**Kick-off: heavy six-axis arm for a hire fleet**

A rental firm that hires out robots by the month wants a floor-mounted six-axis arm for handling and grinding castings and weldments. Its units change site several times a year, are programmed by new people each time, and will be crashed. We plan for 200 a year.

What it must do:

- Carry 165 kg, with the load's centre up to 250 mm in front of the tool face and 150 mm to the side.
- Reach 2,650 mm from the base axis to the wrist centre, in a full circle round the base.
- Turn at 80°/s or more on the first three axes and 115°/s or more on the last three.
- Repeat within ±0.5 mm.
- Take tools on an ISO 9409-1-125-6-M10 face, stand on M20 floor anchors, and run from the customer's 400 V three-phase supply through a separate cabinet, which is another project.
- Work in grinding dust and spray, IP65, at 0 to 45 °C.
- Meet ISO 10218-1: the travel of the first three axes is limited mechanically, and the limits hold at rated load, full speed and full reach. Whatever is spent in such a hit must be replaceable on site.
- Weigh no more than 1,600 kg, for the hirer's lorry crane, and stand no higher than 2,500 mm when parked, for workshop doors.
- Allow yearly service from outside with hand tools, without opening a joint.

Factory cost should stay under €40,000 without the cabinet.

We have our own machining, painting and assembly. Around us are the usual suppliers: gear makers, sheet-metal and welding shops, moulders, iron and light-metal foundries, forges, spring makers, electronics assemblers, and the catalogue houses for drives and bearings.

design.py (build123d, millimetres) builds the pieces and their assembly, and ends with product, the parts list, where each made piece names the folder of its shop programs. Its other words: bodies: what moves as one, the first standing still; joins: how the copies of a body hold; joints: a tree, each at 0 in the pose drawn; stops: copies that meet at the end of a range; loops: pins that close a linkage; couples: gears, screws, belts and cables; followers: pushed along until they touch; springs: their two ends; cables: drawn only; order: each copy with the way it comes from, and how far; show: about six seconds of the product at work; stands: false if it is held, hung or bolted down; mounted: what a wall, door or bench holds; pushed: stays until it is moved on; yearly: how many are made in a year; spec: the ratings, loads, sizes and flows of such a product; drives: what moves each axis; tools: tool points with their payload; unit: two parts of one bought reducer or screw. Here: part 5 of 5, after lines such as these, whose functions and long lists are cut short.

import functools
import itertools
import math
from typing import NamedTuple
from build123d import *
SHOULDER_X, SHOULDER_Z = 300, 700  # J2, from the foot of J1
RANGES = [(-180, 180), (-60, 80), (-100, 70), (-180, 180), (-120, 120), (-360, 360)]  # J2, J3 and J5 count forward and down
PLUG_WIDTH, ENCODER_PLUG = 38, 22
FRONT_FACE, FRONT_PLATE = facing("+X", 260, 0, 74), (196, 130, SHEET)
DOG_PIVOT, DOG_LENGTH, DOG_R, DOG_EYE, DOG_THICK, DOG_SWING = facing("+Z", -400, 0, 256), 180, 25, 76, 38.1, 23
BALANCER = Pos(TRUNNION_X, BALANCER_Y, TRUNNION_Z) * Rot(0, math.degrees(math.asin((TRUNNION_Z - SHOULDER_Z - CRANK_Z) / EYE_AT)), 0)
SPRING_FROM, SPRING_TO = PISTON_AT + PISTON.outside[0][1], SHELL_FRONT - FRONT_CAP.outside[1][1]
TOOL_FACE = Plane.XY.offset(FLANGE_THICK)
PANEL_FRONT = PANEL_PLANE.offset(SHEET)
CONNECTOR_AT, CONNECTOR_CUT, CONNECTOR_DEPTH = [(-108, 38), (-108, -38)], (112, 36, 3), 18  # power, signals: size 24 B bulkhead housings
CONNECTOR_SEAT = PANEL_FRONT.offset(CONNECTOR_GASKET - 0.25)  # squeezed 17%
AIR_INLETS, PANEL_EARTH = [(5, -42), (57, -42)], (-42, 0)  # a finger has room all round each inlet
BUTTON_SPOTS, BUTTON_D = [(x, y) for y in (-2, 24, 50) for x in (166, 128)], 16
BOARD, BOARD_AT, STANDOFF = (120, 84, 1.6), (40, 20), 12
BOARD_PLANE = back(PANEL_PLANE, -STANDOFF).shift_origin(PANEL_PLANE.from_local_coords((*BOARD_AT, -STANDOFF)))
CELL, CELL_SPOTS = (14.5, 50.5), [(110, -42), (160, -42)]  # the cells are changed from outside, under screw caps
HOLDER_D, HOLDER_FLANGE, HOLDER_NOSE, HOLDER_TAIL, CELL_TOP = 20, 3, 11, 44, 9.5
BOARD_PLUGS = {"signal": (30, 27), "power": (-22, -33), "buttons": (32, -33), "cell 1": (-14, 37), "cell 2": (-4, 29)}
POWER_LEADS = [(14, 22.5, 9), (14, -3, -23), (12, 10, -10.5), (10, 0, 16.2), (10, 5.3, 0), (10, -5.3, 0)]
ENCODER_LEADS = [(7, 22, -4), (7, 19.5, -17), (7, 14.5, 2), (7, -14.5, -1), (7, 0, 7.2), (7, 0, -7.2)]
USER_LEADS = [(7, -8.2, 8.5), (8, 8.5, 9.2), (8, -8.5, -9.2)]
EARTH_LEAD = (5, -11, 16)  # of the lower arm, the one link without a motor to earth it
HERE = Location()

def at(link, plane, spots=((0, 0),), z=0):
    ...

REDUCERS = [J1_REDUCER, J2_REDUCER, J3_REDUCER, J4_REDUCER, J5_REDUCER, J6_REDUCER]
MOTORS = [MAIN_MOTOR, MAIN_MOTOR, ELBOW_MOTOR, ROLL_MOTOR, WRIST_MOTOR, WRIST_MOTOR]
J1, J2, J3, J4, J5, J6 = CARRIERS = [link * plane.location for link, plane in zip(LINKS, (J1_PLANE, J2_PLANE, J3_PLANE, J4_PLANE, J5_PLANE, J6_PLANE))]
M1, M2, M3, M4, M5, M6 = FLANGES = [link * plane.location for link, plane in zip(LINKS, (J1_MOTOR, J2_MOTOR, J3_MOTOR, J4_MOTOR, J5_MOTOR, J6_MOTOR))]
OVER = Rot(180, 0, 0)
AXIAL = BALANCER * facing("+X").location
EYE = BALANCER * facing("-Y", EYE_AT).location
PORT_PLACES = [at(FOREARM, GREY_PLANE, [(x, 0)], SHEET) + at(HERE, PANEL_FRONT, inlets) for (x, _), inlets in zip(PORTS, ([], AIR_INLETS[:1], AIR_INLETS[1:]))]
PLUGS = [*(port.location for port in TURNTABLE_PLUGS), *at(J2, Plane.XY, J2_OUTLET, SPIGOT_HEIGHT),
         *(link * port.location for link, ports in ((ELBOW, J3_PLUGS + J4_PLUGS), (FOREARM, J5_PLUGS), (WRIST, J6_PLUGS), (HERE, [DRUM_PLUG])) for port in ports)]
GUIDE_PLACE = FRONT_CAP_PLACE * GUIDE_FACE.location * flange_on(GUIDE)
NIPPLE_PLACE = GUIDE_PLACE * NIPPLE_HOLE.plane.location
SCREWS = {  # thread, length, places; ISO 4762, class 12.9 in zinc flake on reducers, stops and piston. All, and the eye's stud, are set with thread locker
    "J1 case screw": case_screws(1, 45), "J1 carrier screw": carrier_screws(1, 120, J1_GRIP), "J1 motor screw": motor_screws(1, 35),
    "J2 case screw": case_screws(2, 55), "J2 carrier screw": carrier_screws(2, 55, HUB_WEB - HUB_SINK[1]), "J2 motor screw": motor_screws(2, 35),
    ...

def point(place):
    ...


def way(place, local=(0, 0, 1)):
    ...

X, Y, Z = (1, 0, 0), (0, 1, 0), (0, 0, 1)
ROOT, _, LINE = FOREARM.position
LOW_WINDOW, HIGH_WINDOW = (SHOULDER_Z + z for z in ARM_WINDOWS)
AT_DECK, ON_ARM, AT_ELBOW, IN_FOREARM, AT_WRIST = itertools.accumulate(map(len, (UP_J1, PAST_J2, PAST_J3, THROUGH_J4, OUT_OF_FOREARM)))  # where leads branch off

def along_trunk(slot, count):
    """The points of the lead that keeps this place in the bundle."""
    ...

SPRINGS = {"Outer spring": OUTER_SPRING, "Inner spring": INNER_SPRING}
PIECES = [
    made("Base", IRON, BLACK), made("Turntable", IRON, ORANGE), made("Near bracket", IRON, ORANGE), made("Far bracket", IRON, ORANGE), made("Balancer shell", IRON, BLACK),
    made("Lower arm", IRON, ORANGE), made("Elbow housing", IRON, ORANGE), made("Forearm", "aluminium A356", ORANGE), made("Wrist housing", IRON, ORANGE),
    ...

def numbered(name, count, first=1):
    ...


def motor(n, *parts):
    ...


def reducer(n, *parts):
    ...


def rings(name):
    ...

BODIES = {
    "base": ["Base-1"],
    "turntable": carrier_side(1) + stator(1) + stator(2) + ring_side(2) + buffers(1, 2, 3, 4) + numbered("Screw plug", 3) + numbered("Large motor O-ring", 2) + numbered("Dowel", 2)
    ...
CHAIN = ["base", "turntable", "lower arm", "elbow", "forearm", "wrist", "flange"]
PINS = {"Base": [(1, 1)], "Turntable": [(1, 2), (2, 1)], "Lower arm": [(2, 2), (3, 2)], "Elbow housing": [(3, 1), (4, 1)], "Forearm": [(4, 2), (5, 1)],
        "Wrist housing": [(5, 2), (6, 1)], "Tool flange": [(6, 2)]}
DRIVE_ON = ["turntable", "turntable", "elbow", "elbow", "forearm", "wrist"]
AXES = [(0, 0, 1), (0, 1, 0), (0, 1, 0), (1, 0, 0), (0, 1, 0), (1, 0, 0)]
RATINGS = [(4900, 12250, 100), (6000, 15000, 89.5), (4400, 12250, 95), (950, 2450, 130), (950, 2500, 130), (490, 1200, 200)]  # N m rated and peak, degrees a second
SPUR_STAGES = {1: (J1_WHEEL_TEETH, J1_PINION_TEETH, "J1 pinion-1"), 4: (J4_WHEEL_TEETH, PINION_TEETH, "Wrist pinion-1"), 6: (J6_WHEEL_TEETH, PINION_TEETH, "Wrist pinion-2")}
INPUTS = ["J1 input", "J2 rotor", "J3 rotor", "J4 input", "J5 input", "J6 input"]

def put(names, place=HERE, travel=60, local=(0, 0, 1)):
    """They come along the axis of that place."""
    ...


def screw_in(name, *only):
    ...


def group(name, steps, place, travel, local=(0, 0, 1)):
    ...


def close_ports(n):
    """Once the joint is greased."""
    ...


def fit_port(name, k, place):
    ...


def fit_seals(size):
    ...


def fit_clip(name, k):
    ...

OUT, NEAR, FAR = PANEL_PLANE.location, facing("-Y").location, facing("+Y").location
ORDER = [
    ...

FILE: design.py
    put("Cover gasket", NEAR), put(numbered("M5 spacer", 8, 5), NEAR), put("Belt cover", NEAR), screw_in("Belt cover screw"), *close_ports(5),
    put(["Dowel-2", "Bracket diamond pin-2"], FAR, 40), put("Far bracket", FAR, 40), screw_in("Far bracket screw"),
    # A press closes the piston against the springs. The eye then rests on the guide, so that the cartridge holds its own preload, and jack screws in the vents
    # lift the piston until the crank pin is in. The springs go in at their fitted length
    *group("balancer", [{"put": ["Balancer shell-1"]}, put("Trunnion bearing-1", NEAR), put("Trunnion bearing-2", FAR),
                        *group("cartridge", [{"put": ["Balancer cap-1"]}, put("Rod guide", AXIAL, 150), screw_in("Guide screw"), put("Rod wiper", AXIAL), put("Grease nipple", NIPPLE_PLACE, 10),
                                             put("Rod", AXIAL * OVER, 160), put("Eye stud", AXIAL), put("Rod eye", AXIAL), put(rings("Eye bearing"), EYE),
                                             *(put(name, AXIAL * OVER, 480) for name in SPRINGS), put("Piston", AXIAL * OVER), screw_in("Piston screw")], AXIAL, 500),
                        screw_in("Balancer cap screw"), put("Shell plug", AXIAL * OVER)], BALANCER, 400, (-1, 0, 0)),
    put("Thrust washer-2", travel=120), put("Trunnion pin-2", FAR, 100), screw_in("Far trunnion screw"), put("Crank pin", NEAR, 170), screw_in("Crank cap screw"),
    put("Thrust washer-1", NEAR), put(["Dowel-1", "Bracket diamond pin-1"], NEAR, 40), put("Near bracket", NEAR, 40), screw_in("Near bracket screw"), put("Trunnion pin-1", NEAR, 100), screw_in("Near trunnion screw"),
    put(numbered("Vent plug", 6), AXIAL * OVER, 15),
    put(numbered("Arm grommet", 2), FAR, 20), put("Forearm grommet", FAR, 20), *(step for k in (1, 2, 3) for step in fit_clip(f"Harness clip-{k}", k)), *fit_clip("Wrist clip", 4),
    put("Grey panel gasket", NEAR), put(numbered("M4 spacer", 6), NEAR),
    *group("grey panel", [{"put": ["Grey panel-1"]}, *(step for name in ("User socket", "Small air port", "Large air port") for step in fit_port(name, 1, NEAR))], NEAR, 30), screw_in("Grey panel screw"),
    put("Panel gasket", OUT), put(numbered("M6 spacer", 8), OUT),
    *group("connector panel", [{"put": ["Connector panel-1"]}, put(numbered("Connector gasket", 2), OUT), put(["Power connector", "Signal connector"], OUT),
                               fit_seals(4), screw_in("Connector screw"), put(numbered("Connector nut", 8), OUT * OVER),
                               fit_seals(6), screw_in("Panel earth screw"), put("Lug washer-2", OUT * OVER), put("Panel earth nut", OUT * OVER), *fit_port("Small air port", 2, OUT), *fit_port("Large air port", 2, OUT),
                               put(numbered("Brake button body", 6) + numbered("Brake button", 6), OUT), put(numbered("Brake button nut", 6), OUT * OVER),
                               put(numbered("Standoff", 4), OUT * OVER), fit_seals(3), screw_in("Standoff screw"),
                               put("Service board", OUT * OVER, 30), screw_in("Board screw"), put(numbered("Cell holder", 2), OUT), put(numbered("Cell holder nut", 2), OUT * OVER)], OUT, 60),
    screw_in("Panel screw"), put(numbered("Backup cell", 2), OUT), put(numbered("Cell holder cap", 2), OUT),
    put("Front gasket", FRONT_FACE.location), put(numbered("M5 spacer", 4), FRONT_FACE.location), put("Front plate", FRONT_FACE.location), screw_in("Front plate screw"),
    put("Earth washer", NEAR), screw_in("Earth screw"), put("Screw plug-13", PLUGS[-1], 12)]

# ---------------------------------------------------------------- Leads
def cable(d, points, finish="black rubber"):
    return {"d": d, "finish": finish, "through": [[body, [round(v, 1) for v in spot], [round(v, 2) for v in Vector(heading).normalized()]] for body, spot, heading in points]}


def behind_panel(spot, u=0, depth=CONNECTOR_DEPTH, heading=1, face=CONNECTOR_SEAT):
    return "base", face.from_local_coords((spot[0] + u, spot[1], -depth)), (heading, 0, 0)


def motor_lead(n, power, count, side, *points):
    """From its pins at the base, along the trunk, to its keyed plug on the motor, which it enters from that side."""
    m, flange, (d, *slot) = MOTORS[n - 1], FLANGES[n - 1], (POWER_LEADS if power else ENCODER_LEADS)[n - 1]
    plug = m.power_at + (side * PLUG_WIDTH / 2, 0, 0) if power else m.encoder_at + (side * ENCODER_PLUG / 2, 0, 0)
    branch = [p if isinstance(p[0], str) else (DRIVE_ON[n - 1], *p) for p in points]
    return cable(d, [behind_panel(CONNECTOR_AT[not power], 15 * n - 60), *along_trunk(slot, count), *branch, (DRIVE_ON[n - 1], point(flange * Pos(plug)), way(flange, (-side, 0, 0)))])


def user_line(port, finish, *start):
    (d, *slot), end = USER_LEADS[port], point(PORT_PLACES[port][0] * Pos(0, 0, -18))
    return cable(d, [*start, *along_trunk(slot, IN_FOREARM), ("forearm", (end[0], -58, LINE - 22), (0, -0.6, 0.8)), ("forearm", end, (0, -1, 0))], finish)


def air_line(port, inlet):
    """It turns back over the harness, and joins it before the bight."""
    return user_line(port, "black plastic", behind_panel(inlet, face=PANEL_FRONT), ("base", (-395 + 14 * port, inlet[0] - 40, 166), (0.4, -1, 0)), ("base", (-352 + 12 * port, -85, 138), (0, 0, -1)))


def board_lead(d, plug, end, u=0):
    x, y = BOARD_PLUGS[plug]
    start = BOARD_PLANE.from_local_coords((x + u, y, BOARD[2]))
    middle = (start + end[1]) / 2
    return cable(d, [("base", start, X), ("base", (max(end[1].X + 14, -414), middle.Y, middle.Z), (0, (end[1] - start).Y, (end[1] - start).Z)), end])


def round_wrist(y):
    return [("forearm", (1150, y - 50, LINE - 88), (1, 0.4, -0.1)), ("forearm", (1340, y, LINE - 85), X), ("wrist", (1450, y + 8, LINE + 15), Z)]


def earth_lead(*points):
    return cable(EARTH_LEAD[0], points, "#8db52a plastic")


def head_top(name, k=1):
    size, _, places = SCREWS[name]
    return point(places[k - 1] * Pos(0, 0, size))


STUD_TIP = point(SCREWS["Panel earth screw"][2][0] * Pos(0, 0, -SCREWS["Panel earth screw"][1]))
CABLES = [
    motor_lead(1, True, AT_DECK, -1, ((70, 35, 530), (0.6, 0.5, 0.6)), ((125, 140, 590), (0, 1, 0.4)), ((95, 245, 658), (-0.7, 0.7, 0.3))),
    motor_lead(1, False, AT_DECK, -1, ((60, 35, 560), (0.6, 0.4, 0.8)), ((108, 140, 670), (0, 1, 0.8)), ((70, 240, 775), (-0.7, 0.6, 0.3))),
    motor_lead(2, True, AT_DECK, -1, ((85, 25, 505), (0.7, 0.5, 0.4)), ((165, 150, 555), (0.2, 1, 0.4)), ((190, 285, 720), (0.1, 0.3, 1))),
    motor_lead(2, False, AT_DECK, -1, ((80, 35, 485), (0.7, 0.6, 0.3)), ((175, 190, 540), (0.2, 1, 0.4)), ((198, 400, 715), (0.1, 0.4, 1))),
    motor_lead(3, True, AT_ELBOW, -1, ((115, 80, 1952), (0.3, 1, 0.4)), ((190, 280, 1975), (0.6, 1, 0))),
    motor_lead(3, False, AT_ELBOW, -1, ((105, 80, 1935), (0.3, 1, 0.4)), ((200, 325, 1957), (0.6, 1, 0))),
    motor_lead(4, True, AT_ELBOW, 1, ((145, 100, 1982), (0.5, 1, 0.3)), ((228, 193, 2062), (0.4, 0.1, 1)), ((247, 192, 2123), Z)),
    motor_lead(4, False, AT_ELBOW, 1, ((110, 100, 1987), (0.2, 1, 0.4)), ((140, 191, 2062), (0.1, 0.05, 1)), ((145, 190, 2122), Z)),
    motor_lead(5, True, AT_WRIST, -1, ((1112, 102, 2115), (0.2, 0, 1))),
    motor_lead(5, False, AT_WRIST, -1, ((1120, 116, 2109), (0.4, 0.2, 1))),
    motor_lead(6, True, AT_WRIST, 1, *round_wrist(175)),
    motor_lead(6, False, AT_WRIST, 1, *round_wrist(165)),
    user_line(0, "black rubber", behind_panel(CONNECTOR_AT[1], 42)), *(air_line(port, inlet) for port, inlet in enumerate(AIR_INLETS, 1)),
    board_lead(5, "signal", behind_panel(CONNECTOR_AT[1], 51, heading=-1)), board_lead(6, "power", behind_panel(CONNECTOR_AT[0], 48, heading=-1)),
    *(board_lead(3, "buttons", behind_panel(spot, 4, 33, -1, PANEL_FRONT), 5 * k - 12.5) for k, spot in enumerate(BUTTON_SPOTS)),
    *(board_lead(3, f"cell {k}", behind_panel(spot, 4, HOLDER_TAIL + 7, -1, PANEL_FRONT)) for k, spot in enumerate(CELL_SPOTS, 1)),
    earth_lead(behind_panel(CONNECTOR_AT[0], 39), ("base", (-350, -45, 45), X), ("base", (-305, -85, 40), (0, -1, 0)), ("base", (-360, -122, 40), (-1, 0, 0)),
               ("base", (-420, -148, 42), (0, -1, 0.5)), ("base", head_top("Base earth screw"), X)),  # it is longer than the panel's way out
    earth_lead(behind_panel(CONNECTOR_AT[0], 39), ("base", (-416, -55, 89), (0, 0.6, 0.8)), ("base", STUD_TIP, (-1, 0, 0))),
    earth_lead(("base", STUD_TIP, X), *along_trunk(EARTH_LEAD[1:], ON_ARM), ("lower arm", (SHOULDER_X - 5, -75, HIGH_WINDOW + 65), (-0.3, 0, 1)), ("lower arm", head_top("Clip screw", 2), (-0.3, -1, 0.3)))]

product = {
    "name": "Six-axis floor robot, 165 kg, 2650 mm",
    "yearly": 200,
    "pieces": {name: entry for piece in PIECES for name, entry in piece.items()},
    "bodies": BODIES,
    "joins": [*([a, b, "press"] for a, b in (
        ("J1 wheel bearing inner-1", "J1 wheel-1"), ("J4 wheel bearing inner-1", "J4 wheel-1"), ("J5 bearing outer-1", "Forearm-1"),
        ("J1 centre bearing inner-1", "J1 reducer input-1"), ("J4 centre bearing inner-1", "J4 reducer input-1"),
        ("J1 tube seal-1", "Base-1"), ("J4 tube seal-1", "J4 reducer carrier-1"), ("J5 shaft seal-1", "Forearm-1"), ("Rod wiper-1", "Rod guide-1"),
        ("Trunnion bearing-1", "Balancer shell-1"), ("Trunnion bearing-2", "Balancer shell-1"), ("Eye bearing outer-1", "Rod eye-1"), ("Shell plug-1", "Balancer shell-1"),
        ("Cable seal-1", "J1 tube-1"), ("J4 cable seal-1", "J4 tube-1"), ("Arm grommet-1", "Lower arm-1"), ("Arm grommet-2", "Lower arm-1"), ("Forearm grommet-1", "Forearm-1"),
        *((dowel, "Turntable-1") for dowel in numbered("Dowel", 2) + numbered("Bracket diamond pin", 2)), *((f"J{n} dowel-{k}", f"{link}-1") for link, pins in PINS.items() for n, k in pins))),
        ["J5 circlip-1", "Forearm-1", "snap"]],
    "joints": [
        *({"name": f"J{n}", "type": "hinge", "on": CHAIN[n - 1], "moves": CHAIN[n], "at": point(CARRIERS[n - 1]), "axis": AXES[n - 1], "range": RANGES[n - 1]} for n in range(1, 7)),
        *({"name": f"J{n} rotor", "type": "hinge", "on": DRIVE_ON[n - 1], "moves": f"J{n} rotor", "at": point(FLANGES[n - 1]), "axis": AXES[n - 1]} for n in range(1, 7)),
        *({"name": f"J{n} input", "type": "hinge", "on": DRIVE_ON[n - 1], "moves": f"J{n} input", "at": point(CARRIERS[n - 1]), "axis": AXES[n - 1]} for n in (1, 4, 5, 6)),
        {"name": "dog", "type": "hinge", "on": "base", "moves": "dog", "at": point(DOG_PIVOT.location), "axis": [0, 0, 1], "range": [-DOG_SWING, DOG_SWING]},
        {"name": "trunnion", "type": "hinge", "on": "turntable", "moves": "balancer", "at": point(BALANCER), "axis": [0, 1, 0]},
        {"name": "stroke", "type": "slide", "on": "balancer", "moves": "rod", "at": point(GUIDE_PLACE), "axis": way(AXIAL)},  # the crank holds it between -3 and 230
        *({"name": f"J{n} brake release", "type": "slide", "on": "base", "moves": f"button {n}", "at": point(place), "axis": [1, 0, 0], "range": [0, 2.5]}
          for n, place in enumerate(at(HERE, PANEL_FRONT, BUTTON_SPOTS), 1))],
    "stops": [{"joint": "dog", "at": side * DOG_SWING, "between": ["Stop dog-1", f"Stop ring-{k}"]} for k, side in enumerate((1, -1), 1)],
    "followers": [{"joint": "dog", "between": ["Stop dog-1", "Stop pin-1"], "pushed": True}],
    "loops": [{"between": ["rod", "lower arm"], "at": point(EYE), "axis": [0, 1, 0]}],
    "couples": [
        *({"follows": INPUTS[n - 1], "drive": f"J{n}", "ratio": r.ratio, "between": reducer(n, "input", "gearing"), "unit": True} for n, r in enumerate(REDUCERS, 1)),
        *({"follows": f"J{n} rotor", "drive": f"J{n} input", "ratio": -wheel.teeth / pinion.teeth, "between": [copy, f"J{n} wheel-1"]} for n, (wheel, pinion, copy) in SPUR_STAGES.items()),
        {"follows": "J5 rotor", "drive": "J5 input", "between": ["Motor pulley-1", "Input pulley-1"], "belt": "Belt-1"}],
    "springs": [{"copy": f"{name}-1", "from": ["rod", point(AXIAL * Pos(0, 0, SPRING_FROM))], "to": ["balancer", point(AXIAL * Pos(0, 0, SPRING_TO))]} for name in SPRINGS],
    "drives": [{"joint": f"J{n}", "by": motor(n, "winding", "rotor"), "rated": rated, "peak": peak, "speed": speed, "brake": True} for n, (rated, peak, speed) in enumerate(RATINGS, 1)],
    "tools": [{"on": "Tool flange-1", "at": point(J6 * TOOL_FACE.location), "payload_kg": 165}],
    # Rails, all from the cabinet through the two connectors on the base:
    #   400 V three-phase from one servo drive for each axis: J1 and J2 17 A rated, 40 A peak (4 mm2); J3 12 and 34 A (2.5 mm2); J4 7 and 18 A, J5 and J6 6 and 15 A (1.5 mm2).
    #   24 V 6 A for the brakes, 1 A each at most: one output of the cabinet for each, on a pair in the motor's power lead, which the service board's release line joins.
    #   5 V 0.2 A for each encoder from its drive, with the serial pair and the winding's thermistor in its shielded lead.
    #   3.6 V from the two cells in the panel, through diodes on the service board, keeps the encoders' turn counts. 24 V 2 A for the user's socket.
    # The stop buttons on cabinet and pendant cut the drives and the brake outputs on two channels. With the drives off, a key on the cabinet feeds the service board, and a button on the panel opens one brake.
    # Cables 1 to 12: power and encoder of J1 to J6; 13 to 15: the user's signals and air; 16 to 25, of two cores or more, join the service board to connectors, buttons and cells.
    # 26 to 28 earth base, panel and lower arm; each motor's lead earths its link. Their ring lugs lie on bared metal under the screws, and are left off
    "cables": CABLES,
    "order": ORDER,
    "show": [{"move": {"J1": -45, "J2": 40, "J3": 5, "J5": 45}, "seconds": 1.2}, {"move": {"J2": 52, "J3": 8, "J5": 30, "J6": 90}, "seconds": 0.7},
             {"move": {"J2": -12, "J3": 0, "J5": 60}, "seconds": 1}, {"move": {"J1": 50, "J2": 22, "J3": -25, "J4": 90, "J5": -50, "J6": -90}, "seconds": 1.3},
             {"move": {"J1": 25, "J4": -90, "J6": 180}, "seconds": 1.4}, {"move": {f"J{n}": 0 for n in range(1, 7)}, "seconds": 1}],
    "stands": False,  # it is anchored with eight M20 bolts, inside a fence whose gate cuts the drives
    "mounted": ["Base-1"],
    "spec": {"grams": 1330000, "size": [None, None, 2234], "volts": 400, "ip": 65, "mates": [["Tool flange-1", "PCD 125"]]}}
